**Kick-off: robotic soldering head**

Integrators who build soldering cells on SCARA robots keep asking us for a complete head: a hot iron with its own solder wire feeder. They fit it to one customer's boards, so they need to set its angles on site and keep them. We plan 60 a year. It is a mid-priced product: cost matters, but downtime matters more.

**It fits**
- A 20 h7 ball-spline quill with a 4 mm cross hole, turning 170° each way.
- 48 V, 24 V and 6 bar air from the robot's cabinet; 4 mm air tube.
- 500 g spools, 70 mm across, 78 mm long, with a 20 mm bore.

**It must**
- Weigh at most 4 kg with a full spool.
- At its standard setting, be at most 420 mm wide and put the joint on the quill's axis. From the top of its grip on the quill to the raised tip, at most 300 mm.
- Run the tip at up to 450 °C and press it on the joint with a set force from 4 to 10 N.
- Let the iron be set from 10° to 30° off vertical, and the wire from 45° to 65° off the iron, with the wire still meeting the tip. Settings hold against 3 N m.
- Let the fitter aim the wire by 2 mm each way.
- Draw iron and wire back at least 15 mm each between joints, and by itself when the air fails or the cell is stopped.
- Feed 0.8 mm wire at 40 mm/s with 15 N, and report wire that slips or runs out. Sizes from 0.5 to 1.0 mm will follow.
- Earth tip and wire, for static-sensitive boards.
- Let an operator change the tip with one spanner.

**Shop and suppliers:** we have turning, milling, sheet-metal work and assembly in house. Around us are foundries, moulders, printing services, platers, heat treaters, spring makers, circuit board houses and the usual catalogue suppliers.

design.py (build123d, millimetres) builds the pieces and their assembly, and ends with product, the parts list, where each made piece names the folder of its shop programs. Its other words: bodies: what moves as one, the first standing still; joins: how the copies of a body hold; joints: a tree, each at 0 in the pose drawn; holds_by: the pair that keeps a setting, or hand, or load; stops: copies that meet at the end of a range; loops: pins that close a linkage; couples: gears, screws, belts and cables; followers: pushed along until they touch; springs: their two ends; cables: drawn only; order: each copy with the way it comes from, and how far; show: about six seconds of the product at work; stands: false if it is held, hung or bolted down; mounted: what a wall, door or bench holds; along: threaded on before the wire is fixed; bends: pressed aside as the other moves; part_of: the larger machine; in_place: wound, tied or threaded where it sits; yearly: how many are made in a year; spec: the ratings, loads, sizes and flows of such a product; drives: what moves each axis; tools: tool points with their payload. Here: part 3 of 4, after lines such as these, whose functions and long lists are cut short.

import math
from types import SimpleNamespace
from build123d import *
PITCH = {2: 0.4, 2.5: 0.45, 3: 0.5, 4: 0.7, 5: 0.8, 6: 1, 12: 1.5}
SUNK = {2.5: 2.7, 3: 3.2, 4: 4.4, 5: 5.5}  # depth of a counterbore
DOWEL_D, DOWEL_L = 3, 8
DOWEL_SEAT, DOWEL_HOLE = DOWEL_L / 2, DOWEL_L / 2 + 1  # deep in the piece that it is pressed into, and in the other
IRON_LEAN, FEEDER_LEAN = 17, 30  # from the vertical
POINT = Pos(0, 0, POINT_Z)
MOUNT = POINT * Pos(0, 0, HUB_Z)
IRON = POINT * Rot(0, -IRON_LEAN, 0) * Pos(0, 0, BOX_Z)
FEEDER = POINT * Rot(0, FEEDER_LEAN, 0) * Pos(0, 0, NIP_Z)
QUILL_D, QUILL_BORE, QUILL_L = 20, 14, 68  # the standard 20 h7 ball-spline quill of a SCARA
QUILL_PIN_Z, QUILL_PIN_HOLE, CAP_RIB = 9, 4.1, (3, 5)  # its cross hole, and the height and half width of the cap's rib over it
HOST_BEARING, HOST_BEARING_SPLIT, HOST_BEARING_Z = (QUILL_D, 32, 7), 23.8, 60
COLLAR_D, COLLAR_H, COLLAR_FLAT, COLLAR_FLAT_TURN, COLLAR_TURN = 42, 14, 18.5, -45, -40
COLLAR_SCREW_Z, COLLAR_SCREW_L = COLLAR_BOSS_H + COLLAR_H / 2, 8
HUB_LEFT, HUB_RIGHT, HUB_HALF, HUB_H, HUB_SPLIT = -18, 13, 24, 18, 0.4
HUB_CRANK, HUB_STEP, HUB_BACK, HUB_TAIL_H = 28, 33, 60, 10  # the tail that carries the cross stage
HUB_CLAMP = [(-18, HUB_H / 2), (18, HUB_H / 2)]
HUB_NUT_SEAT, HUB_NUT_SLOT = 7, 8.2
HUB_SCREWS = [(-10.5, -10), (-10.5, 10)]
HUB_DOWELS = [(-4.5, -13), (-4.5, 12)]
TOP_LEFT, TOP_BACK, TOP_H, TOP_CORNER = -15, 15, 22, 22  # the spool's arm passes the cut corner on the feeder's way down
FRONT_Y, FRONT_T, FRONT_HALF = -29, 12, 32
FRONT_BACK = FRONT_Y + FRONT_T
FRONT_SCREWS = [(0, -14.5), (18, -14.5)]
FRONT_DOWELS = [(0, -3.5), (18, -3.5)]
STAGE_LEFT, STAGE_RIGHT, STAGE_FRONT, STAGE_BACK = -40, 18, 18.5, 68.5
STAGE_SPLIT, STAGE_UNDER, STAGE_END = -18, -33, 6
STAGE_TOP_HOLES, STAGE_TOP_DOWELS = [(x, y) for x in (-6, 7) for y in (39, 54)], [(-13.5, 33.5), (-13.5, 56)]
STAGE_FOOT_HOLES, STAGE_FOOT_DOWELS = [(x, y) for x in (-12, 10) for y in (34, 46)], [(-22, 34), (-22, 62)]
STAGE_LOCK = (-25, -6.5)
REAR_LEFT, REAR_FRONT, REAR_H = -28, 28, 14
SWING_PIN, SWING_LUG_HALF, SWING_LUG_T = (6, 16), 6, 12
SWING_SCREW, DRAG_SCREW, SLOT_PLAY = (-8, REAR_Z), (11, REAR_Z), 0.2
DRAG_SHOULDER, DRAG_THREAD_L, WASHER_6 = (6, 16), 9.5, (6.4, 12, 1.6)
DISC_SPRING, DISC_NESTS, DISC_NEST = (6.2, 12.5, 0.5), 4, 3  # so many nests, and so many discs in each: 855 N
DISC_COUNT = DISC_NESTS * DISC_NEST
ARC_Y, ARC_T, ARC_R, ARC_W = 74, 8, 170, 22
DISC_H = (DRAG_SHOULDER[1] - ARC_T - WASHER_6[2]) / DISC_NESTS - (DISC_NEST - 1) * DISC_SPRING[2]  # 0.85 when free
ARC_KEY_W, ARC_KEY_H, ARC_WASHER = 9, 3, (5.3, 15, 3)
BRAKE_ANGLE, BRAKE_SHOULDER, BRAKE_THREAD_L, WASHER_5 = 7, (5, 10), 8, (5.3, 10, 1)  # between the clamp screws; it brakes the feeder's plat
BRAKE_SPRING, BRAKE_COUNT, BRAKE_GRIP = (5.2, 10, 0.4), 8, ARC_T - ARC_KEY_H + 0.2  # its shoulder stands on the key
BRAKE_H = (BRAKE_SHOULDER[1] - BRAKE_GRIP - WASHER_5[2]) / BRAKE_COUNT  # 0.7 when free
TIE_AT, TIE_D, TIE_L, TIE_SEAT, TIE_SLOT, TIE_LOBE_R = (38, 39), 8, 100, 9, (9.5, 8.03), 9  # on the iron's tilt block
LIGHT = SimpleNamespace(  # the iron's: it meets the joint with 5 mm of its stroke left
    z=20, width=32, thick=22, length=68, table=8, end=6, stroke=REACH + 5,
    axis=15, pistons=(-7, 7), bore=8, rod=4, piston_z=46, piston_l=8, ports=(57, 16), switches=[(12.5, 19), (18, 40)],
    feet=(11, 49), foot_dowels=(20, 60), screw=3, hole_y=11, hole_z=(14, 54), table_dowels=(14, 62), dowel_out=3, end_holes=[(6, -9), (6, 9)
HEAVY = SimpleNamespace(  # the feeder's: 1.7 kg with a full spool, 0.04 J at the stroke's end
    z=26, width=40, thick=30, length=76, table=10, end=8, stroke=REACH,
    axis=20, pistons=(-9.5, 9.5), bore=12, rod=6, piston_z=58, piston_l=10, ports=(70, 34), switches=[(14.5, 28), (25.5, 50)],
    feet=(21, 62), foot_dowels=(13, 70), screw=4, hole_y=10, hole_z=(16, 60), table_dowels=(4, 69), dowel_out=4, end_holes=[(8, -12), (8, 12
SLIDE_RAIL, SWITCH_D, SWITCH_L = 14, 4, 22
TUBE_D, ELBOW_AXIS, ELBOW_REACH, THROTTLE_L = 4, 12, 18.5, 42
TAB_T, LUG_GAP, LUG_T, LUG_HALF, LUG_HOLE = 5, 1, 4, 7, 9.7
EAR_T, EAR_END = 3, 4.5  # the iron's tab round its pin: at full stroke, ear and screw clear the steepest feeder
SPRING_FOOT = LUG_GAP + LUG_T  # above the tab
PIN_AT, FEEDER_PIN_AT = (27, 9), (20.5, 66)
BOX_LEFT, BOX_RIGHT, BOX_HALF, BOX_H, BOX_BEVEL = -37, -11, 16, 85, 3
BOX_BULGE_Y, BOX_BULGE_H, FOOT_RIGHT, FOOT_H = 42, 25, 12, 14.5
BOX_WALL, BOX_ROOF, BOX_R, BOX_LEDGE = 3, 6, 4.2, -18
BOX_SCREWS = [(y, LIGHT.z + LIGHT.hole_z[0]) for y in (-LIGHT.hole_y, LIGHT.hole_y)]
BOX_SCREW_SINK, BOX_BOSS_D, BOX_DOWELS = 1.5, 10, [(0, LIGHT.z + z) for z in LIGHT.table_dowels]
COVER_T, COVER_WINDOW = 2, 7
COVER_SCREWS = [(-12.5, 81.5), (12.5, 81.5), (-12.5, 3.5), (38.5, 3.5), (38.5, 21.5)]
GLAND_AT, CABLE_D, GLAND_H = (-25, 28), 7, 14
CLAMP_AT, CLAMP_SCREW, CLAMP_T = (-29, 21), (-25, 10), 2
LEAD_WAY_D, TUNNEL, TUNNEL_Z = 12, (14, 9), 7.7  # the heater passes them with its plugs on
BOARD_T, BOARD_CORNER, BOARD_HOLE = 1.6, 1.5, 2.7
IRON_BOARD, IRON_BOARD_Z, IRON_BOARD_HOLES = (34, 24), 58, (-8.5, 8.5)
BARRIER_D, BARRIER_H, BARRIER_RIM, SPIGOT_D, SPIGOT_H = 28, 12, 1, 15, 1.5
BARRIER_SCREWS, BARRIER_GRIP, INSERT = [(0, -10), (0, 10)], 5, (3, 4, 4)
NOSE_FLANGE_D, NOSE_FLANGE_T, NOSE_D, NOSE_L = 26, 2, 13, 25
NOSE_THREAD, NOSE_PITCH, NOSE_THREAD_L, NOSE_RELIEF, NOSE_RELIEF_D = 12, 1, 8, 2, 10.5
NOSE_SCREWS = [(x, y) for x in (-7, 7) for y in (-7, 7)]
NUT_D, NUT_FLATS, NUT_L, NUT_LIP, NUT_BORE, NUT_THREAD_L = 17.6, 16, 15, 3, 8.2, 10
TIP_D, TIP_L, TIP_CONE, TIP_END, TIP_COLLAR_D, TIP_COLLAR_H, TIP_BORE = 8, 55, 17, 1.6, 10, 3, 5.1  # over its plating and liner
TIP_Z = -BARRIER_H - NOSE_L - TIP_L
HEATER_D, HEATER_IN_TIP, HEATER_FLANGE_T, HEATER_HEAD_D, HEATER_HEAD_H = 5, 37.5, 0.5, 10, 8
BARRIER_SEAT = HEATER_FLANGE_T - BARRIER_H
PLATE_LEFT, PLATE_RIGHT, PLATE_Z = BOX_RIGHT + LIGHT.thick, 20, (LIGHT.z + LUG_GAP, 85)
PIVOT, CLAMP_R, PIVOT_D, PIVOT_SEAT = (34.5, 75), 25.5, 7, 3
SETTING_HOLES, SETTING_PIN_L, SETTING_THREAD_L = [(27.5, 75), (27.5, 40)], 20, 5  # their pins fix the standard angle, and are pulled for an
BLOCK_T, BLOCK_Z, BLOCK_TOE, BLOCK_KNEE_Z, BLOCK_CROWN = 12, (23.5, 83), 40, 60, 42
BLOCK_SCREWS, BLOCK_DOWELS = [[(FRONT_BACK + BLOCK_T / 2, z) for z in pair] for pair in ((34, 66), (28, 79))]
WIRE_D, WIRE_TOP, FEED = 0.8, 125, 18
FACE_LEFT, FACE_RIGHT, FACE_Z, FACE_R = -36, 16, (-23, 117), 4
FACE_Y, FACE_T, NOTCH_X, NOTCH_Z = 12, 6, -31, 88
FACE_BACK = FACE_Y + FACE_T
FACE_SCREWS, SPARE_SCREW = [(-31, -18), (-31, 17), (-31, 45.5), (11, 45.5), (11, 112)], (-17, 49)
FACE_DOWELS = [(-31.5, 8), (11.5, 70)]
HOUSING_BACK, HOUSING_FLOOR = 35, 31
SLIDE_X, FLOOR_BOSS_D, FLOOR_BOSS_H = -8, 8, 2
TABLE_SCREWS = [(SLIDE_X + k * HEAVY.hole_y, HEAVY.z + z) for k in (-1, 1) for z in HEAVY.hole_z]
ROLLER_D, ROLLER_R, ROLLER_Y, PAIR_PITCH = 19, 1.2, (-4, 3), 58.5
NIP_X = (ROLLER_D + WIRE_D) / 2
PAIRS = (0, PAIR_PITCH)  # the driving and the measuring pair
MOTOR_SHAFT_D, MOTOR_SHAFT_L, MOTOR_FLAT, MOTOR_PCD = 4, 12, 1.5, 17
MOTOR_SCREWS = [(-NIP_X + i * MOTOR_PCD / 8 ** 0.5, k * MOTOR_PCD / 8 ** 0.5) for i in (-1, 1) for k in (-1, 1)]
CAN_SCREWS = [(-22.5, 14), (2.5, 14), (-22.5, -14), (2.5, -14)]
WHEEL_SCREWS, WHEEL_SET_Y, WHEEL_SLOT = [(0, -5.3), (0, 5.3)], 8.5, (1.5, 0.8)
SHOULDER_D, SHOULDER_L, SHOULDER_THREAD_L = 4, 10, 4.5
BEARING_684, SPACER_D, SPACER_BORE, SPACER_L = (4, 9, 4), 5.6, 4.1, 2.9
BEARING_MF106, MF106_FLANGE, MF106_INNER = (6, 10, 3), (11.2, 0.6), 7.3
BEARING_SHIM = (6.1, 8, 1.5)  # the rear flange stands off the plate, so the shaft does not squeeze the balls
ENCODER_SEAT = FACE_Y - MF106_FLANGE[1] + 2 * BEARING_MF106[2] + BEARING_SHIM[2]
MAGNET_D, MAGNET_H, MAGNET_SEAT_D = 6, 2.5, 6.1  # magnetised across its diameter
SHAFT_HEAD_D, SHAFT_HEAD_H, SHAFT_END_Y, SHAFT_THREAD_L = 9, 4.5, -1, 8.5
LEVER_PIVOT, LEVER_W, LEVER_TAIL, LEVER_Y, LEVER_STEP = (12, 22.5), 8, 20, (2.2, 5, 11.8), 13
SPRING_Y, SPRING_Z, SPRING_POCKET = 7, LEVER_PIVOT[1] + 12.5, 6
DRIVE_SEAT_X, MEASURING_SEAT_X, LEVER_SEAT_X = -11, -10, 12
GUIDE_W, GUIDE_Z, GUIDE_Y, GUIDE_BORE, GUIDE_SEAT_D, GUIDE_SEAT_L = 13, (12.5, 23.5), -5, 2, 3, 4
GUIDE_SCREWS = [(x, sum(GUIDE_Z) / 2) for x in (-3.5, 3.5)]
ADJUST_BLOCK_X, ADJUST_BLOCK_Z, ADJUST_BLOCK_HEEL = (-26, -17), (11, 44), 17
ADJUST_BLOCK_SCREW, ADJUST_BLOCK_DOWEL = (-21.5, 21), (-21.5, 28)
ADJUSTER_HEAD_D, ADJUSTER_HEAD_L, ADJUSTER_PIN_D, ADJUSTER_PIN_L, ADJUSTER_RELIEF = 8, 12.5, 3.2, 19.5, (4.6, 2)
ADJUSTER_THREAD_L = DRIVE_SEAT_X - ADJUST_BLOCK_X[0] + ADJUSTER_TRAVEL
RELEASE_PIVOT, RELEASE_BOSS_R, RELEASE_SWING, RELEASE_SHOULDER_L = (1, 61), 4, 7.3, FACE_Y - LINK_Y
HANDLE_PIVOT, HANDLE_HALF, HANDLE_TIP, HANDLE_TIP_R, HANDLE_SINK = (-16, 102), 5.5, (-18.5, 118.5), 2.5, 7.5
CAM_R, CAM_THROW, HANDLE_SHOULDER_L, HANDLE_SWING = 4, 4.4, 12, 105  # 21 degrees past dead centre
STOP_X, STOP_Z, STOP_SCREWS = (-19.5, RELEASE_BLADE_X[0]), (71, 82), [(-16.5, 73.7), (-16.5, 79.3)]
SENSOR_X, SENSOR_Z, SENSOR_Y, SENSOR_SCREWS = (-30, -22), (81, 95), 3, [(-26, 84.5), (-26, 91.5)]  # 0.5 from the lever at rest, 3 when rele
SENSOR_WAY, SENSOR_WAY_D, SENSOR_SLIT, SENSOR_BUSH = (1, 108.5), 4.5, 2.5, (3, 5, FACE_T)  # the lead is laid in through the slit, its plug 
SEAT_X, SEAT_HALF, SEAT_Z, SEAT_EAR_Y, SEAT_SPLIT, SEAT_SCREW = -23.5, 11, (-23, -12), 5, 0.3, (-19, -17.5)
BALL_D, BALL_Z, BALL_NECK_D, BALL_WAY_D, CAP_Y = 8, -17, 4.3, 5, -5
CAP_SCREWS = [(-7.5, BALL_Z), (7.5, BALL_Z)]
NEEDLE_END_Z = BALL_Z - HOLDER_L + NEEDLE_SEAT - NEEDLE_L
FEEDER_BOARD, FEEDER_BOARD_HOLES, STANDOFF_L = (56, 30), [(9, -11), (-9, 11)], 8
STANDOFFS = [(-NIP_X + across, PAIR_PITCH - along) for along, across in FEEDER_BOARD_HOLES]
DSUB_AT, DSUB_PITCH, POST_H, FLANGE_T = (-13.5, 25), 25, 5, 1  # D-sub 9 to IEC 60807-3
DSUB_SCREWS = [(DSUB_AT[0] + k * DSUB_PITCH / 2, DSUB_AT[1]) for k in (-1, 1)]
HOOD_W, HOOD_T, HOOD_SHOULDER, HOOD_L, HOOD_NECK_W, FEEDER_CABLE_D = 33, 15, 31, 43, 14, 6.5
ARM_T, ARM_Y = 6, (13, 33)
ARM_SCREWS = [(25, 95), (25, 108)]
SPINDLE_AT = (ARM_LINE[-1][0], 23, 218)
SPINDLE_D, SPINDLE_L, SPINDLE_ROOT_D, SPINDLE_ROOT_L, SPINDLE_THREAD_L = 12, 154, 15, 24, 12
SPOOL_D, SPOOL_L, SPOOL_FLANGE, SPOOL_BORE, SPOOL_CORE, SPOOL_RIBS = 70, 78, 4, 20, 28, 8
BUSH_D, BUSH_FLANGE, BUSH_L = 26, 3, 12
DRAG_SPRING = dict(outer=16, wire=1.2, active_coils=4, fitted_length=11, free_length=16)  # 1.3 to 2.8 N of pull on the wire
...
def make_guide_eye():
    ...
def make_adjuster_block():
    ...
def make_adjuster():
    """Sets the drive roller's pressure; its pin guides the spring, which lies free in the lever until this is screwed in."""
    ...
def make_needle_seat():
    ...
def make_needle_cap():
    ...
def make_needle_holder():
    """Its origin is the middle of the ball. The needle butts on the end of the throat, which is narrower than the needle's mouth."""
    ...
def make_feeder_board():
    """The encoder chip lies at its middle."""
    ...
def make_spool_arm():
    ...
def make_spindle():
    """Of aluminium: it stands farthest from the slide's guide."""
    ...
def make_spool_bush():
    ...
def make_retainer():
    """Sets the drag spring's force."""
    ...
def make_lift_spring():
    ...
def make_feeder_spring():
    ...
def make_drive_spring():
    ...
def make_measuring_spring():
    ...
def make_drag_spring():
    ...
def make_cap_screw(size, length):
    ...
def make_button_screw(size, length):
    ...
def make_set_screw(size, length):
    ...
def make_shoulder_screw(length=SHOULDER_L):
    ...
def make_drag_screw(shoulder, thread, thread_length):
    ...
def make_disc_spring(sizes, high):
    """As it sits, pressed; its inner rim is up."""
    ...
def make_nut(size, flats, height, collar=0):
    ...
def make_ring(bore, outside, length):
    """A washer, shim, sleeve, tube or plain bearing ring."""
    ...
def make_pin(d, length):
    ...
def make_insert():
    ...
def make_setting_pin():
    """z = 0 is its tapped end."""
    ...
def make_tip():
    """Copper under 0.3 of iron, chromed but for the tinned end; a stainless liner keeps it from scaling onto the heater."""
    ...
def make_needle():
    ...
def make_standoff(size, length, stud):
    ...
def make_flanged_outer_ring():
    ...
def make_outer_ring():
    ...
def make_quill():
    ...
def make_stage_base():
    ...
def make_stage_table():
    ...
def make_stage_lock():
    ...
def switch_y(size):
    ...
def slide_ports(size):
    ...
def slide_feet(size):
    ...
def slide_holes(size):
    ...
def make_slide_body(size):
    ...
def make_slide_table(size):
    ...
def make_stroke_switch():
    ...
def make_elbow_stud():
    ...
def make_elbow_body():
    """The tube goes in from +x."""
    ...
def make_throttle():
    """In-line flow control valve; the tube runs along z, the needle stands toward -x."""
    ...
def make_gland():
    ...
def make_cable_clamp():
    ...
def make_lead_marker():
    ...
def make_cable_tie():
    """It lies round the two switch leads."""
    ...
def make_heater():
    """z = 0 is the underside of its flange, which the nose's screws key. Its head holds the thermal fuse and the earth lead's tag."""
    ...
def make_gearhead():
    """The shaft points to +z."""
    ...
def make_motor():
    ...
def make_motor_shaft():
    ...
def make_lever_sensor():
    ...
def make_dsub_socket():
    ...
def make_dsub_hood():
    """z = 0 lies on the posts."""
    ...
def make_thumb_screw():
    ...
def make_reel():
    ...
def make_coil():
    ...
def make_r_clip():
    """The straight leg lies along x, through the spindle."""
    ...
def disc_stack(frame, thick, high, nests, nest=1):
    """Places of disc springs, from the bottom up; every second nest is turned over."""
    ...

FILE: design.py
IRON_SLIDE = IRON * Pos(BOX_RIGHT, 0, LIGHT.z)
FEEDER_SLIDE = FEEDER * Pos(SLIDE_X, HOUSING_BACK, HEAVY.z) * Rot(0, 0, 90)
SLIDES = ((IRON_SLIDE, LIGHT), (FEEDER_SLIDE, HEAVY))
ELBOWS = [frame * port * Rot(0, 0, turn - 90) for (frame, size), turns in zip(SLIDES, ((IRON_LEAN, 40), (0, -35))) for port, turn in zip(slide_ports(size), turns)]
GUIDE_PINS = [IRON * Pos(*PIN_AT, LIGHT.z), FEEDER * Pos(*FEEDER_PIN_AT, HEAVY.z)]
DRAG = MOUNT * on("+Y", ARC_Y, [DRAG_SCREW])[0]
DISCS = disc_stack(DRAG * Pos(0, 0, ARC_T + WASHER_6[2]), DISC_SPRING[2], DISC_H, DISC_NESTS, DISC_NEST)
BRAKE = FEEDER * on("+Y", ARC_Y + ARC_T - BRAKE_GRIP, [BRAKE_SCREW])[0]
BRAKE_DISCS = disc_stack(BRAKE * Pos(0, 0, BRAKE_GRIP + WASHER_5[2]), BRAKE_SPRING[2], BRAKE_H, BRAKE_COUNT)
GLAND = IRON * Pos(*GLAND_AT, BOX_BULGE_H)
THROTTLES = [MOUNT * Pos(-30, 21, 20.5) * Rot(0, 38, 0), FEEDER * Pos(-52, 41, 182) * Rot(0, 13, 0)]
COLLAR = MOUNT * Pos(0, 0, HUB_H) * Rot(0, 0, COLLAR_TURN)
NOSE = IRON * Pos(0, 0, -BARRIER_H)
IRON_BOARD_AT = IRON * Location((BOX_LEDGE, 0, IRON_BOARD_Z), SIDES["-X"])
LEVERS = [FEEDER * Pos(0, 0, z) for z in PAIRS]
DRIVE_WHEEL, MEASURING_WHEEL = [FEEDER * Location((-NIP_X, 0, z), SIDES["+Y"]) for z in PAIRS]
ROLLERS = [FEEDER * Location((NIP_X, 0, z), SIDES["+Y"]) for z in PAIRS]
MOTOR = FEEDER * Location((-NIP_X, FACE_BACK, 0), SIDES["-Y"])
FEEDER_BOARD_AT = FEEDER * Location(Plane((-NIP_X, FACE_BACK + STANDOFF_L + BOARD_T, PAIR_PITCH), x_dir=(0, 0, -1), z_dir=(0, -1, 0)))
DSUB = FEEDER * Pos(*DSUB_AT, FACE_Z[1])
SPINDLE = FEEDER * Location(SPINDLE_AT, SIDES["+X"])
MARKERS = [IRON_SLIDE * Pos(x, switch_y(LIGHT), LIGHT.length + rise) * Rot(0, 0, turn) for (x, _), rise, turn in zip(LIGHT.switches, (9, 4), (0, 180))]
SLEEVES = [IRON * Pos(*CLAMP_AT, BOX_H + 9) * Rot(0, 6, 0), DSUB * Pos(0, 0, FLANGE_T + POST_H + HOOD_L + 2) * Rot(-4, 0, 0)]
TIE = MOUNT * Pos(-66.5, -12, 28) * Rot(0, 8, 0)


def placed(frame, side, level, points):
    return [frame * place for place in on(side, level, points)]


if __name__ == "__main__":
    cap = {(d, l): make_cap_screw(d, l) for d, lengths in {2: (8,), 2.5: (6, 10), 3: (6, 8, 10, 14, 22, 30), 4: (8, 10, 12, 16, 25, 30), 5: (20, 25), 6: (16,)}.items() for l in lengths}
    dowel, shoulder_screw = make_pin(DOWEL_D, DOWEL_L), make_shoulder_screw()
    switch, guide_pin = make_stroke_switch(), make_guide_pin()
    elbow_stud, elbow_body, throttle = make_elbow_stud(), make_elbow_body(), make_throttle()
    roller, spacer, guide, bush = make_roller(), make_roller_spacer(), make_guide_block(), make_spool_bush()
    encoder_bearings = [MEASURING_WHEEL * Pos(0, 0, FACE_Y - MF106_FLANGE[1]), MEASURING_WHEEL * Pos(0, 0, ENCODER_SEAT) * Rot(180, 0, 0)]
    assembly = Compound(children=[
        MOUNT * Pos(0, 0, HOST_BEARING_Z) * make_ring(HOST_BEARING_SPLIT + 0.05, *HOST_BEARING[1:]),  # Host bearing outer-1
        MOUNT * Pos(0, 0, HOST_BEARING_Z) * make_ring(QUILL_D - 0.02, HOST_BEARING_SPLIT, HOST_BEARING[2]),  # Host bearing inner-1
        MOUNT * make_quill(),  # Host quill-1
        COLLAR * make_collar(),  # Collar-1
        *[p * cap[4, COLLAR_SCREW_L] for side, way in (("+X", 1), ("-Y", -1)) for p in placed(COLLAR, side, way * (QUILL_D / 2 + COLLAR_SCREW_L), [(0, COLLAR_SCREW_Z)])],  # Collar screw
        MOUNT * make_hub(),  # Hub-1
        MOUNT * make_hub_cap(),  # Hub cap-1
        *[p * cap[5, 25] for p in placed(MOUNT, "-X", HUB_LEFT + SUNK[5], HUB_CLAMP)],  # Hub clamp screw
        *[p * Rot(0, 0, 90) * make_nut(5, 8, 4.7) for p in placed(MOUNT, "+X", HUB_NUT_SEAT, HUB_CLAMP)],  # Hub nut
        *[p * cap[4, 10] for p in placed(MOUNT, "+X", HUB_RIGHT + CAP_RIB[0], [(0, QUILL_PIN_Z)])],  # Quill screw
        MOUNT * make_top_block(),  # Top block-1
        *[p * dowel for p in placed(MOUNT, "+Z", -DOWEL_SEAT, HUB_DOWELS)],  # Hub dowel
        *[p * cap[4, 30] for p in placed(MOUNT, "-Z", -TOP_H, HUB_SCREWS)],  # Top block screw
        MOUNT * make_front_plate(),  # Front plate-1
        *[p * dowel for p in placed(MOUNT, "+Y", FRONT_BACK - DOWEL_SEAT, FRONT_DOWELS)],  # Front dowel
        *[p * cap[4, 16] for p in placed(MOUNT, "-Y", FRONT_Y + SUNK[4], FRONT_SCREWS)],  # Front screw
        *[p * cap[4, 25] for p in placed(MOUNT, "-Y", FRONT_Y + SUNK[4], TILT_SCREWS)],  # Tilt screw
        IRON * Location((PIVOT[0], FRONT_BACK - PIVOT_SEAT, PIVOT[1]), SIDES["+Y"]) * make_pivot_bush(),  # Pivot bush-1
        IRON * Location((PIVOT[0], FRONT_BACK + BLOCK_T, PIVOT[1] - CLAMP_R / 2), SIDES["+Y"]) * make_clamp_strap(),  # Clamp strap-1
        MOUNT * make_stage_base(),  # Stage base-1
        MOUNT * make_stage_lock(),  # Stage lock-1
        MOUNT * make_stage_table(),  # Stage table-1
        *[p * cap[4, 12] for p in placed(MOUNT, "+Z", HUB_TAIL_H - SUNK[4], STAGE_TOP_HOLES)],  # Stage screw
        *[p * dowel for p in placed(MOUNT, "+Z", -DOWEL_SEAT, STAGE_TOP_DOWELS)],  # Stage dowel
        MOUNT * make_rear_block(),  # Rear block-1
        *[p * dowel for p in placed(MOUNT, "+Z", STAGE_UNDER - DOWEL_SEAT, STAGE_FOOT_DOWELS)],  # Rear block dowel
        *[p * cap[4, 16] for p in placed(MOUNT, "-Z", STAGE_UNDER - REAR_H + SUNK[4], STAGE_FOOT_HOLES)],  # Rear block screw
        POINT * make_arc_plate(),  # Arc plate-1
        *[p * make_pin(*SWING_PIN) for p in placed(MOUNT, "+Y", ARC_Y - SWING_PIN[1] / 2, [SWING_PIVOT])],  # Arc dowel
        *[p * make_ring(*ARC_WASHER) for p in placed(MOUNT, "+Y", ARC_Y + ARC_T, [SWING_SCREW])],  # Swing washer
        *[p * cap[5, 20] for p in placed(MOUNT, "+Y", ARC_Y + ARC_T + ARC_WASHER[2], [SWING_SCREW])],  # Arc screw
        DRAG * Pos(0, 0, ARC_T) * make_ring(*WASHER_6),  # Swing drag washer-1
        *[p * make_disc_spring(DISC_SPRING, DISC_H) for p in DISCS],  # Disc spring
        DRAG * make_drag_screw(DRAG_SHOULDER, 5, DRAG_THREAD_L),  # Swing drag screw-1
        FEEDER * make_tilt_plate(),  # Tilt plate-1
        *[p * make_ring(*ARC_WASHER) for p in placed(FEEDER, "+Y", ARC_Y + ARC_T, KEY_SCREWS)],  # Arc washer
        *[p * cap[5, 20] for p in placed(FEEDER, "+Y", ARC_Y + ARC_T + ARC_WASHER[2], KEY_SCREWS)],  # Arc clamp screw
        BRAKE * Pos(0, 0, BRAKE_GRIP) * make_ring(*WASHER_5),  # Brake washer-1
        *[p * make_disc_spring(BRAKE_SPRING, BRAKE_H) for p in BRAKE_DISCS],  # Brake spring
        BRAKE * make_drag_screw(BRAKE_SHOULDER, 4, BRAKE_THREAD_L),  # Brake screw-1
        IRON_SLIDE * make_slide_body(LIGHT),  # Slide body-1
        IRON_SLIDE * make_slide_table(LIGHT),  # Slide table-1
        FEEDER_SLIDE * make_slide_body(HEAVY),  # Feeder slide body-1
        FEEDER_SLIDE * make_slide_table(HEAVY),  # Feeder slide table-1
        *[frame * p * Pos(0, 0, PLATE_RIGHT - PLATE_LEFT - SUNK[4]) * cap[4, 10] for frame, size in SLIDES for p in slide_feet(size)],  # Slide screw
        *[p * dowel for frame, size in SLIDES for p in placed(frame, "+X", size.thick - DOWEL_SEAT, [(0, z) for z in size.foot_dowels])],  # Slide dowel
        *[p * dowel for frame, size in SLIDES for p in placed(frame, "-X", size.dowel_out, [(0, z) for z in size.table_dowels])],  # Table dowel
        *[frame * Pos(x, switch_y(size), z) * switch for frame, size in SLIDES for x, z in size.switches],  # Stroke switch
        *[p * elbow_stud for p in ELBOWS],  # Elbow stud
        *[p * elbow_body for p in ELBOWS],  # Elbow body
        *[p * throttle for p in THROTTLES],  # Throttle
        IRON * make_tilt_block(),  # Tilt block-1
        *[p * make_setting_pin() for p in placed(IRON, "-Y", FRONT_Y, SETTING_HOLES)],  # Setting pin
        *[p * make_pin(TIE_D, TIE_L) for p in placed(IRON, "+Y", FRONT_BACK + BLOCK_T - TIE_SEAT, [TIE_AT])],  # Tie rod
        *[p * dowel for p in placed(IRON, "+X", PLATE_RIGHT - DOWEL_SEAT, BLOCK_DOWELS)],  # Block dowel
        IRON * make_slide_plate(),  # Slide plate-1
        *[p * cap[4, 12] for p in placed(IRON, "-X", PLATE_LEFT + SUNK[4], BLOCK_SCREWS)],  # Slide plate screw
        IRON * make_spring_tab(),  # Spring tab-1
        FEEDER * make_feeder_tab(),  # Feeder tab-1
        *[p * cap[3, 6] for frame, size in SLIDES for p in placed(frame, "-Z", SUNK[3] - TAB_T, size.end_holes)],  # Tab screw
        *[p * guide_pin for p in GUIDE_PINS],  # Guide pin

        *[p * Location((0, 0, -thick), SIDES["-Z"]) * make_button_screw(4, 14) for p, thick in zip(GUIDE_PINS, (EAR_T, TAB_T))],  # Guide pin screw
        GUIDE_PINS[0] * Pos(0, 0, SPRING_FOOT) * make_lift_spring(),  # Lift spring-1
        GUIDE_PINS[1] * Pos(0, 0, SPRING_FOOT) * make_feeder_spring(),  # Feeder spring-1
        IRON * make_iron_box(),  # Iron box-1
        *[p * cap[3, 30] for p in placed(IRON, "-X", BOX_LEFT + BOX_SCREW_SINK, BOX_SCREWS)],  # Box screw
        IRON * make_iron_cover(),  # Iron cover-1
        *[p * make_button_screw(2.5, 6) for p in placed(IRON, "-X", BOX_LEFT - COVER_T, COVER_SCREWS)],  # Cover screw
        IRON_BOARD_AT * make_iron_board(),  # Iron board-1
        *[p * cap[2.5, 6] for p in placed(IRON_BOARD_AT, "+Z", BOARD_T, [(0, y) for y in IRON_BOARD_HOLES])],  # Iron board screw
        GLAND * make_gland(),  # Cable gland-1
        IRON * Pos(0, 0, BOX_H) * make_cable_clamp(),  # Cable clamp-1
        IRON * Pos(*CLAMP_SCREW, BOX_H + CLAMP_T) * make_button_screw(3, 8),  # Cable clamp screw-1
        IRON * make_heat_barrier(),  # Heat barrier-1
        *[p * make_insert() for p in placed(IRON, "-Z", BARRIER_SEAT, NOSE_SCREWS)],  # Barrier insert
        *[p * cap[2.5, 10] for p in placed(IRON, "-Z", -BARRIER_GRIP, BARRIER_SCREWS)],  # Barrier screw
        NOSE * make_nose(),  # Nose-1
        *[p * cap[3, 6] for p in placed(NOSE, "-Z", -NOSE_FLANGE_T, NOSE_SCREWS)],  # Nose screw
        NOSE * make_heater(),  # Heater-1
        IRON * Pos(0, 0, TIP_Z) * make_tip(),  # Tip-1
        NOSE * Pos(0, 0, -NOSE_L - TIP_COLLAR_H - NUT_LIP) * make_tip_nut(),  # Tip nut-1
        FEEDER * make_feeder_housing(),  # Feeder housing-1
        *[p * make_button_screw(HEAVY.screw, 10) for p in placed(FEEDER, "-Y", HOUSING_FLOOR, TABLE_SCREWS)],  # Housing screw
        FEEDER * make_motor_cover(),  # Motor cover-1
        *[p * cap[3, 10] for p in placed(FEEDER, "-Y", HOUSING_FLOOR, CAN_SCREWS)],  # Motor cover screw
        FEEDER * make_face_plate(),  # Face plate-1
        *[p * dowel for p in placed(FEEDER, "+Y", FACE_BACK - DOWEL_SEAT, FACE_DOWELS)],  # Face dowel
        *[p * cap[3, 8] for p in placed(FEEDER, "-Y", FACE_Y + SUNK[3], FACE_SCREWS)],  # Face screw
        *[p * cap[3, 6] for p in placed(FEEDER, "-Y", FACE_Y, [SPARE_SCREW])],  # Spare screw
        MOTOR * make_gearhead(),  # Gearhead-1
        MOTOR * make_motor(),  # Feed motor-1
        MOTOR * make_motor_shaft(),  # Motor shaft-1
        *[p * cap[2.5, 6] for p in placed(FEEDER, "-Y", FACE_Y + SUNK[2.5], MOTOR_SCREWS)],  # Motor screw
        DRIVE_WHEEL * make_drive_hub(),  # Drive hub-1
        DRIVE_WHEEL * Location((MOTOR_FLAT + 5, 0, WHEEL_SET_Y), SIDES["+X"]) * make_set_screw(3, 5),  # Hub set screw-1
        DRIVE_WHEEL * make_drive_blade(),  # Drive blade-1
        DRIVE_WHEEL * make_drive_cap(),  # Drive cap-1
        *[p * cap[2, 8] for p in placed(DRIVE_WHEEL, "-Z", ROLLER_Y[0], WHEEL_SCREWS)],  # Drive cap screw
        *[p * make_flanged_outer_ring() for p in encoder_bearings],  # Encoder bearing outer
        *[p * make_ring(BEARING_MF106[0], MF106_INNER, BEARING_MF106[2]) for p in encoder_bearings],  # Encoder bearing inner
        encoder_bearings[0] * Pos(0, 0, BEARING_MF106[2]) * make_ring(*BEARING_SHIM),  # Bearing shim-1
        MEASURING_WHEEL * make_encoder_shaft(),  # Encoder shaft-1
        encoder_bearings[1] * Pos(0, 0, -SHAFT_HEAD_H) * make_pin(MAGNET_D, MAGNET_H),  # Encoder magnet-1
        MEASURING_WHEEL * make_measuring_wheel(),  # Measuring wheel-1
        MEASURING_WHEEL * Location((0, 0, ROLLER_Y[0]), SIDES["-Z"]) * cap[4, 10],  # Wheel screw-1
        *[p * make_standoff(2.5, STANDOFF_L, 5) for p in placed(FEEDER, "+Y", FACE_BACK, STANDOFFS)],  # Standoff
        FEEDER_BOARD_AT * make_feeder_board(),  # Feeder board-1
        *[p * cap[2.5, 6] for p in placed(FEEDER_BOARD_AT, "-Z", 0, FEEDER_BOARD_HOLES)],  # Feeder board screw
        *[p * dowel for p in placed(FEEDER, "+Y", FACE_Y - DOWEL_SEAT, LEVER_PINS + HANDLE_PINS)],  # Lever stop pin
        LEVERS[0] * make_drive_lever(),  # Drive lever-1
        LEVERS[1] * make_roller_lever(),  # Roller lever-1
        *[p * shoulder_screw for p in placed(FEEDER, "-Y", FACE_Y, [(LEVER_PIVOT[0], LEVER_PIVOT[1] + z) for z in PAIRS])],  # Lever pivot
        *[p * shoulder_screw for p in placed(FEEDER, "-Y", LEVER_Y[1], [(NIP_X, z) for z in PAIRS])],  # Roller axle
        *[p * roller for p in ROLLERS],  # Roller
        *[p * Pos(0, 0, -BEARING_684[2] / 2) * make_outer_ring() for p in ROLLERS],  # Roller bearing outer
        *[p * Pos(0, 0, -BEARING_684[2] / 2) * make_ring(BEARING_684[0], 5.6, BEARING_684[2]) for p in ROLLERS],  # Roller bearing inner
        *[p * Pos(0, 0, z) * spacer for p in ROLLERS for z in (BEARING_684[2] / 2, -BEARING_684[2] / 2 - SPACER_L)],  # Roller spacer
        FEEDER * Location((DRIVE_SEAT_X, SPRING_Y, SPRING_Z), SIDES["+X"]) * make_drive_spring(),  # Drive spring-1
        LEVERS[1] * Location((MEASURING_SEAT_X, SPRING_Y, SPRING_Z), SIDES["+X"]) * make_measuring_spring(),  # Measuring spring-1
        FEEDER * make_adjuster_block(),  # Adjuster block-1
        *[p * dowel for p in placed(FEEDER, "+Y", FACE_Y - DOWEL_SEAT, [ADJUST_BLOCK_DOWEL])],  # Adjuster dowel
        *[p * cap[3, 14] for p in placed(FEEDER, "-Y", SUNK[3], [ADJUST_BLOCK_SCREW])],  # Adjuster block screw
        FEEDER * Location((DRIVE_SEAT_X, SPRING_Y, SPRING_Z), SIDES["+X"]) * make_adjuster(),  # Adjuster-1
        FEEDER * make_release_lever(),  # Release lever-1
        *[p * make_shoulder_screw(RELEASE_SHOULDER_L) for p in placed(FEEDER, "-Y", FACE_Y, [RELEASE_PIVOT])],  # Release pivot
        FEEDER * make_release_handle(),  # Release handle-1
        *[p * make_shoulder_screw(HANDLE_SHOULDER_L) for p in placed(FEEDER, "-Y", FACE_Y, [HANDLE_PIVOT])],  # Handle pivot
        FEEDER * make_lever_stop(),  # Lever stop-1
        *[p * make_button_screw(2.5, 10) for p in placed(FEEDER, "+Y", FACE_BACK, STOP_SCREWS)],  # Stop screw
        FEEDER * make_lever_sensor(),  # Lever sensor-1
        *[p * cap[2.5, 10] for p in placed(FEEDER, "-Y", SENSOR_Y + 3.5, SENSOR_SCREWS)],  # Sensor screw
        *[p * make_ring(*SENSOR_BUSH) for p in placed(FEEDER, "+Y", FACE_Y, [SENSOR_WAY])],  # Sensor lead bush
        *[p * guide for p in LEVERS],  # Guide block
        *[p * cap[2.5, 10] for pair in LEVERS for p in placed(pair, "+Y", FACE_BACK, GUIDE_SCREWS)],  # Guide screw
        LEVERS[0] * Pos(0, 0, GUIDE_Z[1]) * make_guide_eye(),  # Guide eye-1
        LEVERS[1] * Pos(0, 0, GUIDE_Z[1]) * make_inlet_guide(),  # Inlet guide-1
        FEEDER * make_needle_seat(),  # Needle seat-1
        *[p * cap[3, 8] for p in placed(FEEDER, "-Y", SEAT_EAR_Y + SUNK[3], [SEAT_SCREW])],  # Seat screw
        FEEDER * make_needle_cap(),  # Needle cap-1
        *[p * cap[3, 22] for p in placed(FEEDER, "-Y", CAP_Y, CAP_SCREWS)],  # Needle clamp screw
        FEEDER * Pos(0, 0, BALL_Z) * make_needle_holder(),  # Needle holder-1
        FEEDER * Pos(0, 0, NEEDLE_END_Z) * make_needle(),  # Needle-1
        DSUB * make_dsub_socket(),  # Feeder socket-1
        *[p * make_standoff(3, POST_H, 6) for p in placed(FEEDER, "+Z", FACE_Z[1] + FLANGE_T, DSUB_SCREWS)],  # Socket post
        DSUB * Pos(0, 0, FLANGE_T + POST_H) * make_dsub_hood(),  # Feeder plug-1
        *[p * make_thumb_screw() for p in placed(FEEDER, "+Z", FACE_Z[1] + FLANGE_T + POST_H + HOOD_SHOULDER, DSUB_SCREWS)],  # Thumb screw
        FEEDER * make_spool_arm(),  # Spool arm-1
        *[p * cap[4, 12] for p in placed(FEEDER, "-X", NOTCH_X - ARM_T, ARM_SCREWS)],  # Arm screw
        SPINDLE * make_spindle(),  # Spindle-1
        SPINDLE * Location((0, 0, -ARM_T), SIDES["-Z"]) * cap[6, 16],  # Spindle screw-1
        *[p * bush for p in placed(SPINDLE, "+Z", SPOOL_Z, [(0, 0)]) + placed(SPINDLE, "-Z", SPOOL_Z + SPOOL_L, [(0, 0)])],  # Spool bush
        SPINDLE * Pos(0, 0, SPOOL_Z) * make_reel(),  # Spool reel-1
        SPINDLE * Pos(0, 0, SPOOL_Z) * make_coil(),  # Solder coil-1
        SPINDLE * Pos(0, 0, SPOOL_Z + SPOOL_L + BUSH_FLANGE) * make_ring(*WASHER_12),  # Drag washer-1
        SPINDLE * Pos(0, 0, RETAINER_Z - DRAG_SPRING["fitted_length"]) * make_drag_spring(),  # Drag spring-1
        SPINDLE * Pos(0, 0, RETAINER_Z) * Rot(0, 0, 180) * make_retainer(),  # Retainer-1
        SPINDLE * Location((0, -SPINDLE_D / 2 + 0.05 - 5, RETAINER_Z + RETAINER_L / 2), SIDES["-Y"]) * make_set_screw(4, 5),  # Retainer screw-1
        SPINDLE * Pos(0, 0, CLIP_Z) * Rot(180, 0, 0) * make_r_clip(),  # R-clip-1
        *[p * make_lead_marker() for p in MARKERS],  # Lead marker
        *[p * make_ring(CABLE_D + 0.1, CABLE_D + 1, SLEEVE_L) for p in SLEEVES],  # Cable sleeve
        TIE * make_cable_tie(),  # Cable tie-1
        FEEDER * Pos(0, 0, NEEDLE_END_Z) * make_pin(WIRE_D, WIRE_TOP - NEEDLE_END_Z),  # Solder wire-1
    ])


# ---------------------------------------------------------------- Product

def spot(frame, *at):
    return [round(v, 3) for v in (frame * Pos(*at)).position]


def way(frame, *along):
    return [round(v, 5) for v in ((frame * Pos(*along)).position - frame.position).normalized()]


def copies(name, count):
    return [f"{name}-{k + 1}" for k in range(count)]


def put(names, frame=MOUNT, side=None, travel=70):
    """A step of assembly: the copies come from that side of the frame."""
    step = {"put": [names] if isinstance(names, str) else names}
    if side:
        step.update({"from": way(frame, *[int(side[0] + "1") * (axis == side[1]) for axis in "XYZ"]), "travel": travel})
    return step


def made(name, material, finish, **more):
    return {name: {"folder": name.lower().replace(" ", "_"), "material": material, "finish": finish, **more}}


def bought(name, sold_as, material, finish, grams, **more):
    return {name: {"bought": sold_as, "material": material, "finish": finish, "grams": grams, **more}}


def standard(sold_as, *names, finish="stainless steel"):
    return {name: {"bought": sold_as, "finish": finish} for name in names}


def threads(size, places, depth, male=False, pitch=None):
    return [{"male": male, "d": size, "pitch": pitch or PITCH[size], "from": spot(p, 0, 0, 0), "to": spot(p, 0, 0, -depth)} for p in places]


def stud(size, z0, z1, male=True, pitch=None):
    return threads(size, [Pos(0, 0, z1)], z1 - z0, male, pitch)


def air_slide(name, sold_as, size, body_grams, table_grams):
    return {**bought(f"{name} body", sold_as, "aluminium", "#a19f98 anodised aluminium", body_grams, threads=threads(4, slide_feet(size), 7) + threads(5, slide_ports(size), 4.4)),
            **bought(f"{name} table", sold_as, "stainless steel", "stainless steel", table_grams,
                     threads=threads(size.screw, slide_holes(size), size.table - 1) + threads(3, on("-Z", 0, size.end_holes), 5.5))}


def shoulder_screws(name, length, grams):
    return bought(name, f"shoulder screw 4 x {length:g} with a short M3 thread, 12.9, thread lock", "steel", BLACK, grams, threads=stud(3, -SHOULDER_THREAD_L, 0))


def route(body, frame, *points):
    """Points of a cable on one body: (place, heading)."""
    return [[body, spot(frame, *at), way(frame, *heading)] for at, heading in points]


def cable(d, finish, *routes):
    return {"d": d, "finish": finish, "through": [point for part in routes for point in part]}


def pins(socket, pitch):
    (x, y), count = socket
    return [(x, y + (k - (count - 1) / 2) * pitch) for k in range(count)]


def cable_pins():
    """The cable's socket lies along the iron board, pin 1 beside the fuse. Its last pin takes no core."""
    (x, y), count = CABLE_SOCKET
    return [(x - (k - (count - 1) / 2) * XH_PITCH, y) for k in range(count - 1)]


def through(body, frame, z0, z1, x=0):
    return route(body, frame, ((x, 0, z0), UP_Z), ((x, 0, z1), UP_Z))


def from_elbow(body, elbow):
    return route(body, elbow, ((ELBOW_REACH - 14, 0, ELBOW_AXIS), RIGHT), ((ELBOW_REACH + 2, 0, ELBOW_AXIS), RIGHT))


def from_switch(body, frame, size, x, z):
    return route(body, frame, ((x, switch_y(size), z + SWITCH_L), UP_Z), ((x, switch_y(size), size.length + 2), UP_Z))


def from_upright_socket(x, y, aside=0):
    """Out of a plug on the iron board, and down to the bosses; the thermocouple's leads pass over the other plugs."""
    mated, lane = (XH_MATED, -33.4) if x < 0 else (PH_MATED, -35.4)
    return route("iron", IRON_BOARD_AT, ((x, y, BOARD_T + 0.5), UP_Z), ((x, y, BOARD_T + mated), UP_Z)) + route(
        "iron", IRON, ((lane, 0.9 * (y + aside), IRON_BOARD_Z + x - 5), DOWN_Z), ((lane, 0.6 * (y + aside), 32), DOWN_Z))


def from_lying_socket(x, y):
    out = (math.copysign(1, x), 0, 0)
    return route("feeder", FEEDER_BOARD_AT, ((x, y, BOARD_T + PH_AXIS), out), ((x + 7 * out[0], y, BOARD_T + PH_AXIS), out))


def cable_core(k, x, y):
    """From the board along the lower room into the gland. The power cores fan out over their plug, and run on side by side."""
    aside = (k - 1.5) * XH_PITCH if k < len(CORES) else 0
    gland_x, gland_y = GLAND_AT[0] + 2 * math.cos(k * 2 * math.pi / 5), GLAND_AT[1] + 2 * math.sin(k * 2 * math.pi / 5)
    return from_upright_socket(x, y, aside) + route("iron", IRON, ((-29, 17, 6 + 1.4 * k), BACK), ((gland_x, gland_y, 18), UP_Z), ((gland_x, gland_y, 21), UP_Z))


def heater_lead(k, x, y):
    """From the board through the foot and the barrier to the heater's head."""
    close = 1.5 * (k - 2)
    return from_upright_socket(x, y) + route(
        "iron", IRON, ((-27, close, 16), (0.5, 0, -1)), ((-16, close, TUNNEL_Z), RIGHT),
        ((-5, close, TUNNEL_Z), RIGHT), ((0, close, 2.5), DOWN_Z), ((0, close, HEATER_HEAD_H - BARRIER_H), DOWN_Z))


def motor_lead(side, x, y):
    tag = side * 7 - NIP_X
    return from_lying_socket(x, y) + route(
        "feeder", FEEDER, ((side * 3 - NIP_X, FACE_BACK + 5.5, 18), DOWN_Z), ((side * 3 - NIP_X, 29, 12.5), BACK), ((side * 5 - NIP_X, 45, 12.2), BACK),
        ((tag, 65, 11.5), BACK), ((tag, 70.5, 6), DOWN_Z), ((tag, 70.5, 1), DOWN_Z))


def hinge(name, on_body, moves, frame, at, axis=(0, 1, 0), **more):
    return {"name": name, "type": "hinge", "on": on_body, "moves": moves, "at": spot(frame, *at), "axis": way(frame, *axis), **more}


def slide(name, on_body, moves, frame, at, axis, ends, **more):
    return {"name": name, "type": "slide", "on": on_body, "moves": moves, "at": spot(frame, *at), "axis": way(frame, *axis), "range": list(ends), **more}


def slide_steps(k, name, tab):
    """Air slide k gets its switches, elbows and tab."""
    (frame, _), pair = SLIDES[k - 1], (2 * k - 1, 2 * k)
    return [put([f"{name} body-1", f"{name} table-1"]), put([f"Stroke switch-{n}" for n in pair], frame, "+Z"),
            *[put([f"Elbow stud-{n}", f"Elbow body-{n}"], frame, "+Y") for n in pair], put(tab, frame, "-Z"), put([f"Tab screw-{n}" for n in pair], frame, "-Z")]


def spring_steps(k, spring):
    frame = GUIDE_PINS[k - 1]
    return [put(spring, frame, "+Z", 90), put(f"Guide pin-{k}", frame, "+Z", 90), put(f"Guide pin screw-{k}", frame, "-Z")]


def pinned(piece, frame, *sides):
    """A piece gets its dowels on the bench; each side is given with the dowels that are pressed in there."""
    return {"group": piece, "steps": [put(piece), *[put(dowels, frame, side) for side, dowels in sides]]}


def roller_steps(k, lever):
    return [{"group": f"roller {k}", "steps": [put(f"Roller-{k}"), put([f"Roller bearing outer-{k}", f"Roller bearing inner-{k}"], FEEDER, "+Y")]},
            {"group": f"lever {k}", "steps": [put(lever), put(f"Roller spacer-{2 * k - 1}", FEEDER, "-Y"), put(f"@roller {k}", FEEDER, "-Y"),
                                              put(f"Roller spacer-{2 * k}", FEEDER, "-Y"), put(f"Roller axle-{k}", FEEDER, "-Y")]}]


ALU, STAINLESS, BRASS, SPRING = "aluminium 6061-T6", "stainless steel 303", "brass C360", "stainless spring steel 301"
NATURAL, DARK, BLACK = "anodised aluminium", "#44464c anodised aluminium", "blackened steel"
SLIDE_NAME = "air slide table, twin 8 mm low-friction cylinder (1 N), 25 mm stroke, 6 bar, roller guide, NBR seals"
FEEDER_SLIDE_NAME = "air slide table, twin 12 mm cylinder, 20 mm stroke, 6 bar, roller guide, NBR seals, for 2 kg and 0.055 J"
STAGE_NAME = "manual dovetail stage 50 x 60, lead screw and lock"
MOTOR_NAME = "planetary gear motor 22 mm, 24 V, 4 W, 166:1, 46 rpm, 0.3 N m, output on ball bearings, with suppression capacitor"
ELBOW_NAME = "compact push-in elbow, M5 for 4 mm tube, 10 bar"
MF106_NAME = "flanged ball bearing MF106ZZ 6 x 10 x 3"
PLUG_NAME = "D-sub 9 cable plug, metal hood with thumb screws"
WASHER_NAME = "heavy washer 5.3 x 15 x 3, hardened"
SPOOL_NAME = "spool of solder wire SAC305 0.8 mm, 500 g"
DOWN_Z, UP_Z, RIGHT, BACK = (0, 0, -1), (0, 0, 1), (1, 0, 0), (0, 1, 0)
HOSE, GREY_LEAD = "#1560e8 plastic", "#a9a7a2 rubber"
CORES, PAIR = ("red", "black", "yellow"), ("green", "white")  # heater, return and earth; thermocouple K to IEC 60584
ON_CARRIER = ("Slide screw", "Slide dowel", "Stroke switch", "Elbow stud", "Elbow body")
FEED_TURN = math.degrees(FEED / (ROLLER_D / 2))

product = {
    "name": "Robot soldering head with wire feeder",
    "yearly": 60,
    "part_of": "SCARA soldering robot",
    "stands": False,
    "mounted": ["Host bearing outer-1"],
    "pieces": {
        **made("Collar", ALU, "#4c566a anodised aluminium"),
        **made("Hub", ALU, NATURAL), **made("Hub cap", ALU, NATURAL), **made("Top block", ALU, NATURAL), **made("Front plate", ALU, NATURAL),
        **made("Rear block", ALU, DARK), **made("Arc plate", ALU, DARK), **made("Tilt plate", ALU, NATURAL),
        **made("Tilt block", ALU, NATURAL), **made("Pivot bush", STAINLESS, "stainless steel"), **made("Clamp strap", STAINLESS, "stainless steel"),
        **made("Slide plate", ALU, DARK), **made("Spring tab", ALU, NATURAL), **made("Feeder tab", ALU, NATURAL),
        **made("Guide pin", "acetal (POM)", "black plastic"), **made("Lift spring", SPRING, "stainless steel"), **made("Feeder spring", SPRING, "stainless steel"),
        **made("Iron box", ALU, NATURAL), **made("Iron cover", ALU, NATURAL), **made("Iron board", "FR4", "green"),
        **made("Heat barrier", "PPS-GF40", "#b9a68f plastic"),
        **made("Nose", STAINLESS, "#9a8f78 stainless steel", threads=stud(NOSE_THREAD, -NOSE_L, NOSE_THREAD_L - NOSE_L, pitch=NOSE_PITCH)),
        **made("Tip nut", STAINLESS, "#b8964a stainless steel", threads=stud(NOSE_THREAD, NUT_L - NUT_THREAD_L, NUT_L, False, NOSE_PITCH)),
        **made("Face plate", ALU, "#77716b nickel"), **made("Feeder housing", ALU, NATURAL), **made("Motor cover", ALU, NATURAL),
        **made("Drive hub", BRASS, "brass"), **made("Drive blade", "stainless steel 420", "stainless steel"), **made("Drive cap", BRASS, "brass"),
        **made("Roller", BRASS, "brass"), **made("Roller spacer", STAINLESS, "stainless steel"), **made("Measuring wheel", BRASS, "brass"),
        **made("Encoder shaft", STAINLESS, "stainless steel"), **made("Feeder board", "FR4", "green"),
        **made("Drive lever", STAINLESS, "stainless steel"), **made("Roller lever", STAINLESS, "stainless steel"), **made("Lever stop", ALU, NATURAL),
        **made("Release lever", ALU, "#1b1b20 anodised aluminium"), **made("Release handle", ALU, "#1b1b20 anodised aluminium"),
        **made("Drive spring", "spring steel", "steel"), **made("Measuring spring", "spring steel", "steel"),
        **made("Guide block", ALU, NATURAL), **made("Inlet guide", BRASS, "brass"), **made("Guide eye", STAINLESS, "stainless steel"),
        **made("Adjuster block", ALU, NATURAL, threads=threads(6, on("-X", ADJUST_BLOCK_X[0], [(SPRING_Y, SPRING_Z)]), ADJUST_BLOCK_X[1] - ADJUST_BLOCK_X[0])),
        **made("Adjuster", STAINLESS, "stainless steel", threads=stud(6, ADJUSTER_RELIEF[1] - ADJUSTER_THREAD_L, 0)),
        **made("Needle seat", STAINLESS, "stainless steel"), **made("Needle cap", STAINLESS, "stainless steel"), **made("Needle holder", STAINLESS, "stainless steel"),
        **made("Spool arm", ALU, NATURAL), **made("Spindle", ALU, NATURAL), **made("Spool bush", "acetal (POM)", "white plastic"),
        **made("Retainer", STAINLESS, "#55524e stainless steel"), **made("Drag spring", "spring steel", "steel"),
        **standard("ISO4762 M2x8", "Drive cap screw"),
        **standard("ISO4762 M2.5x6", "Iron board screw", "Motor screw", "Feeder board screw"),
        **standard("ISO7380 M2.5x10", "Stop screw"), **standard("ISO4762 M2.5x10", "Guide screw", "Barrier screw"), **standard("ISO4762 M2.5x10", "Sensor screw", finish=BLACK),
        **standard("ISO4762 M3x6", "Tab screw", "Nose screw"), **standard("ISO4762 M3x6", "Spare screw", finish=BLACK), **standard("ISO4762 M3x8", "Face screw", "Seat screw"),
        **standard("ISO7380 M4x10", "Housing screw"), **standard("ISO4762 M3x10", "Motor cover screw"), **standard("ISO4762 M3x14", "Adjuster block screw"),
        **standard("ISO4762 M3x22", "Needle clamp screw"), **standard("ISO4762 M3x30", "Box screw", finish=BLACK),
        **standard("ISO4762 M4x8", "Collar screw"), **standard("ISO4762 M4x10", "Slide screw", "Quill screw"), **standard("ISO4762 M4x10", "Wheel screw", finish=BLACK),
        **standard("ISO4762 M4x12", "Stage screw", "Slide plate screw", "Arm screw"), **standard("ISO7380 M4x14", "Guide pin screw", finish=BLACK),
        **standard("ISO4762 M4x16", "Front screw", "Rear block screw"), **standard("ISO4762 M4x25", "Tilt screw"), **standard("ISO4762 M4x30", "Top block screw"),
        **standard("ISO4762 M5x20", "Arc screw", "Arc clamp screw"), **standard("ISO4762 M5x25", "Hub clamp screw"), **standard("ISO4762 M6x16", "Spindle screw"),
        **standard("ISO7380 M2.5x6", "Cover screw"), **standard("ISO7380 M3x8", "Cable clamp screw", finish=BLACK),
        **standard("ISO4026 M3x5", "Hub set screw", finish=BLACK), **standard("ISO4026 M4x5", "Retainer screw"),
        **standard("ISO4032 M5", "Hub nut"), **standard("ISO7089 M6", "Swing drag washer"), **standard("ISO7089 M5", "Brake washer"), **standard("ISO7089 M12", "Drag washer"),
        **standard("ISO2338 3x8", "Hub dowel", "Front dowel", "Stage dowel", "Rear block dowel", "Block dowel", "Slide dowel", "Table dowel",
                   "Face dowel", "Adjuster dowel", "Lever stop pin", finish=BLACK),
        **standard("ISO2338 6x16", "Arc dowel", finish=BLACK), **standard("INSERT M3x4", "Barrier insert", finish="brass"),
        **standard("BEARING 6804", "Host bearing outer", "Host bearing inner"),
        **standard("BEARING 684", "Roller bearing outer", "Roller bearing inner"), **standard("MAGNET 6x2.5", "Encoder magnet", finish="nickel"),
        **bought("Host quill", "ball spline shaft 20 mm of the host robot", "steel", "chrome", 82),
        **bought("Stage base", STAGE_NAME, "aluminium", "#a9a79a anodised aluminium", 125, threads=threads(4, on("+Z", 0, STAGE_TOP_HOLES) + on("-Y", STAGE_FRONT, [STAGE_LOCK]), 8)),
        **bought("Stage table", STAGE_NAME, "aluminium", NATURAL, 145, threads=threads(4, on("-Z", STAGE_UNDER, STAGE_FOOT_HOLES), 8)),
        **bought("Stage lock", STAGE_NAME, "stainless steel", "stainless steel", 5, threads=threads(4, on("-Y", STAGE_FRONT, [STAGE_LOCK]), 6, True)),
        **air_slide("Slide", SLIDE_NAME, LIGHT, 85, 95), **air_slide("Feeder slide", FEEDER_SLIDE_NAME, HEAVY, 175, 165),
        **bought("Stroke switch", "magnetic cylinder sensor for a 4 mm C-slot, 24 V, with its own clamp screw", "PA6", "light grey plastic", 2),
        **bought("Elbow stud", ELBOW_NAME, "brass", "brass", 2.5, threads=stud(5, -4, 0)), **bought("Elbow body", ELBOW_NAME, "PBT", "#b9b7b0 plastic", 2.5),
        **bought("Throttle", "in-line flow control valve, 4 mm tube, 10 bar", "PBT", "#aaa69e plastic", 6),
        **bought("Arc washer", WASHER_NAME, "steel", BLACK, 3.6), **bought("Swing washer", WASHER_NAME, "steel", BLACK, 3.6),
        **bought("Swing drag screw", "shoulder screw 6 x 16, M5, ISO 7379, 12.9", "steel", BLACK, 7.3, threads=stud(5, -DRAG_THREAD_L, 0)),
        **bought("Disc spring", "disc spring DIN 2093 B, 12.5 x 6.2 x 0.5, 293 N", "spring steel 51CrV4", BLACK, 0.36, flexible=True),
        **bought("Brake screw", "shoulder screw 5 x 10, M4, 12.9", "steel", BLACK, 4, threads=stud(4, -BRAKE_THREAD_L, 0)),
        **bought("Brake spring", "disc spring DIN 2093 B, 10 x 5.2 x 0.4, 213 N", "spring steel 51CrV4", BLACK, 0.18, flexible=True),
        **bought("Tie rod", "hardened and ground shaft 8 h6 x 100", "steel", "steel", 39),
        **bought("Setting pin", "dowel pin 3 m6 x 20, tapped M2 for pulling", "steel", BLACK, 1),
        **bought("Sensor lead bush", "slit silicone sleeve 5 x 3 x 6", "silicone", "black rubber", 0.1),
        **bought("Cable gland", "cable gland M12 x 1.5 with bend guard, cable 3.5 to 7 mm", "PA6", "black plastic", 6, threads=stud(12, -7, 0)),
        **bought("Cable clamp", "nylon cable clamp 7 mm, M3", "PA6", "black plastic", 0.5),
        **bought("Lead marker", "marker sleeve for a 2.7 mm lead", "PVC", "#c9c7c6 plastic", 0.3),
        **bought("Cable sleeve", "marker sleeve for a 7 mm cable", "PVC", "#c9c7c6 plastic", 0.2),
        **bought("Cable tie", "black nylon cable tie, 4.8 wide", "PA6", "black plastic", 0.3),
        **bought("Heater", "cartridge heater 5 x 62, 48 V 130 W in its last 30, with flange, thermocouple K, thermal fuse 240 C, earth lead, glass-braided leads and plugs",
                 "stainless steel", "stainless steel", 14),
        **bought("Tip", "soldering tip 8 x 55, 1.6 mm end, copper, iron-plated and tinned, bore lined with stainless steel", "copper", "#33343c chrome", 14),
        **bought("Gearhead", MOTOR_NAME, "steel", "steel", 36, threads=threads(2.5, on("+Z", 0, [(x + NIP_X, z) for x, z in MOTOR_SCREWS]), 4)),
        **bought("Feed motor", MOTOR_NAME, "steel", "zinc steel", 44), **bought("Motor shaft", MOTOR_NAME, "steel", "steel", 1.5),
        **bought("Encoder bearing outer", MF106_NAME, "steel", "steel", 1), **bought("Encoder bearing inner", MF106_NAME, "steel", "steel", 0.4),
        **bought("Bearing shim", "shim ring 6 x 8 x 1.5", "steel", "steel", 0.2),

        **bought("Standoff", "hexagon standoff M2.5 x 8, male and female", "brass", "nickel", 1.2, threads=stud(2.5, -5, 0) + stud(2.5, STANDOFF_L - 6, STANDOFF_L, False)),
        **shoulder_screws("Lever pivot", SHOULDER_L, 2.2), **shoulder_screws("Roller axle", SHOULDER_L, 2.2),
        **shoulder_screws("Release pivot", RELEASE_SHOULDER_L, 1.6), **shoulder_screws("Handle pivot", HANDLE_SHOULDER_L, 2.4),
        **bought("Lever sensor", "inductive proximity sensor 8 x 9 x 14, 24 V, range 2 mm on steel, 0.8 on aluminium", "PBT", "black plastic", 3),
        **bought("Needle", "stainless capillary tube 1.6 x 1.0 x 43, one end countersunk", "stainless steel 304", "stainless steel", 0.4),
        **bought("Feeder socket", "D-sub 9 panel connector, solder cups, 3 A", "steel", "nickel", 7),
        **bought("Socket post", "D-sub screw lock post M3 x 5", "brass", "nickel", 1, threads=stud(3, -6, 0) + stud(3, 1, POST_H, False)),
        **bought("Feeder plug", PLUG_NAME, "zinc", "#c9c6b6 nickel", 32),
        **bought("Thumb screw", PLUG_NAME, "steel", "#9b987a plastic", 3, threads=stud(3, -HOOD_SHOULDER - 3.2, -HOOD_SHOULDER + 2)),
        **bought("Spool reel", SPOOL_NAME, "PS", "black plastic", 35), **bought("Solder coil", SPOOL_NAME, "tin", "#cfc9ae tin", 500),
        **bought("Solder wire", "solder wire SAC305 0.8 mm", "tin", "tin", 0.7, flexible=True),
        **bought("R-clip", "R-clip 1.8 mm, for a 12 mm pin, stainless", "spring steel", "stainless steel", 2.7, flexible=True),
    },
    # Throttles, markers, sleeves and the tie hang on their tubes and leads; each is listed with the nearest body
    "bodies": {
        "host": ["Host bearing outer-1"],
        "head": ["Host bearing inner-1", "Host quill-1", "Collar-1", *copies("Collar screw", 2), "Hub-1", "Hub cap-1", *copies("Hub clamp screw", 2), *copies("Hub nut", 2),
                 "Quill screw-1", "Top block-1", *copies("Hub dowel", 2), *copies("Top block screw", 2), "Front plate-1", *copies("Front dowel", 2), *copies("Front screw", 2),
                 *copies("Tilt screw", 2), "Pivot bush-1", "Clamp strap-1", "Stage base-1", "Stage lock-1", *copies("Stage screw", 4), *copies("Stage dowel", 2),
                 "Throttle-1", "Cable tie-1"],
        **{f"setting pin {k}": [f"Setting pin-{k}"] for k in (1, 2)},
        "iron carrier": ["Tilt block-1", "Tie rod-1", "Slide plate-1", "Slide body-1", "Lift spring-1",
                         *[f"{name}-{k}" for name in ("Block dowel", "Slide plate screw", "Lead marker", *ON_CARRIER) for k in (1, 2)]],
        "iron": ["Slide table-1", "Spring tab-1", *copies("Tab screw", 2), "Guide pin-1", "Guide pin screw-1", "Iron box-1", *copies("Table dowel", 2),
                 *copies("Box screw", 2), "Iron cover-1", *copies("Cover screw", 5), "Iron board-1", *copies("Iron board screw", 2), "Cable gland-1", "Cable clamp-1", "Cable clamp screw-1",
                 "Heat barrier-1", *copies("Barrier insert", 4), *copies("Barrier screw", 2), "Nose-1", *copies("Nose screw", 4), "Heater-1", "Tip-1", "Tip nut-1", "Cable sleeve-1"],
        "stage": ["Stage table-1", "Rear block-1", *copies("Rear block screw", 4), *copies("Rear block dowel", 2), "Arc dowel-1", "Swing washer-1", "Arc screw-1",
                  "Swing drag washer-1", *copies("Disc spring", DISC_COUNT), "Swing drag screw-1"],
        "arc": ["Arc plate-1"],
        "feeder carrier": ["Tilt plate-1", *copies("Arc washer", 2), *copies("Arc clamp screw", 2), "Brake washer-1", *copies("Brake spring", BRAKE_COUNT), "Brake screw-1",
                           "Feeder slide body-1", "Feeder spring-1", "Throttle-2",
                           *[f"{name}-{k}" for name in ON_CARRIER for k in (3, 4)]],
        "feeder": ["Feeder slide table-1", "Feeder tab-1", "Tab screw-3", "Tab screw-4", "Guide pin-2", "Guide pin screw-2", "Table dowel-3", "Table dowel-4",
                   "Feeder housing-1", *copies("Housing screw", 4), "Motor cover-1", *copies("Motor cover screw", 4), "Face plate-1", "Spare screw-1",
                   *copies("Face dowel", 2), *copies("Face screw", len(FACE_SCREWS)), "Gearhead-1", "Feed motor-1", *copies("Motor screw", 4), *copies("Encoder bearing outer", 2),
                   *copies("Standoff", 2), "Feeder board-1", *copies("Feeder board screw", 2), *copies("Lever pivot", 2), "Release pivot-1", "Handle pivot-1",
                   "Drive spring-1", "Measuring spring-1", "Adjuster block-1", "Adjuster dowel-1", "Adjuster block screw-1", "Adjuster-1", *copies("Lever stop pin", 4),
                   "Lever stop-1", *copies("Stop screw", 2), "Lever sensor-1",
                   *copies("Sensor screw", 2), "Sensor lead bush-1", *copies("Guide block", 2), *copies("Guide screw", 4), "Guide eye-1", "Inlet guide-1", "Needle seat-1", "Seat screw-1",
                   "Needle cap-1", *copies("Needle clamp screw", 2), "Feeder socket-1", *copies("Socket post", 2), "Feeder plug-1", *copies("Thumb screw", 2),
                   "Spool arm-1", *copies("Arm screw", 2), "Spindle-1", "Spindle screw-1", "Drag washer-1", "Drag spring-1", "Retainer-1", "Retainer screw-1", "R-clip-1", "Cable sleeve-2"],
        "drive wheel": ["Motor shaft-1", "Drive hub-1", "Hub set screw-1", "Drive blade-1", "Drive cap-1", *copies("Drive cap screw", 2)],
        "measuring wheel": ["Measuring wheel-1", "Wheel screw-1", "Encoder shaft-1", "Encoder magnet-1", *copies("Encoder bearing inner", 2), "Bearing shim-1"],
        **{f"{pair} lever": [lever, f"Roller axle-{k}", f"Roller bearing inner-{k}", f"Roller spacer-{2 * k - 1}", f"Roller spacer-{2 * k}"]
           for k, pair, lever in ((1, "drive", "Drive lever-1"), (2, "measuring", "Roller lever-1"))},
        **{f"{pair} roller": [f"Roller-{k}", f"Roller bearing outer-{k}"] for k, pair in ((1, "drive"), (2, "measuring"))},
        "release lever": ["Release lever-1"],
        "release handle": ["Release handle-1"],
        "needle": ["Needle holder-1", "Needle-1"],
        "spool": ["Spool reel-1", "Solder coil-1", *copies("Spool bush", 2)],
        "wire": ["Solder wire-1"],
    },
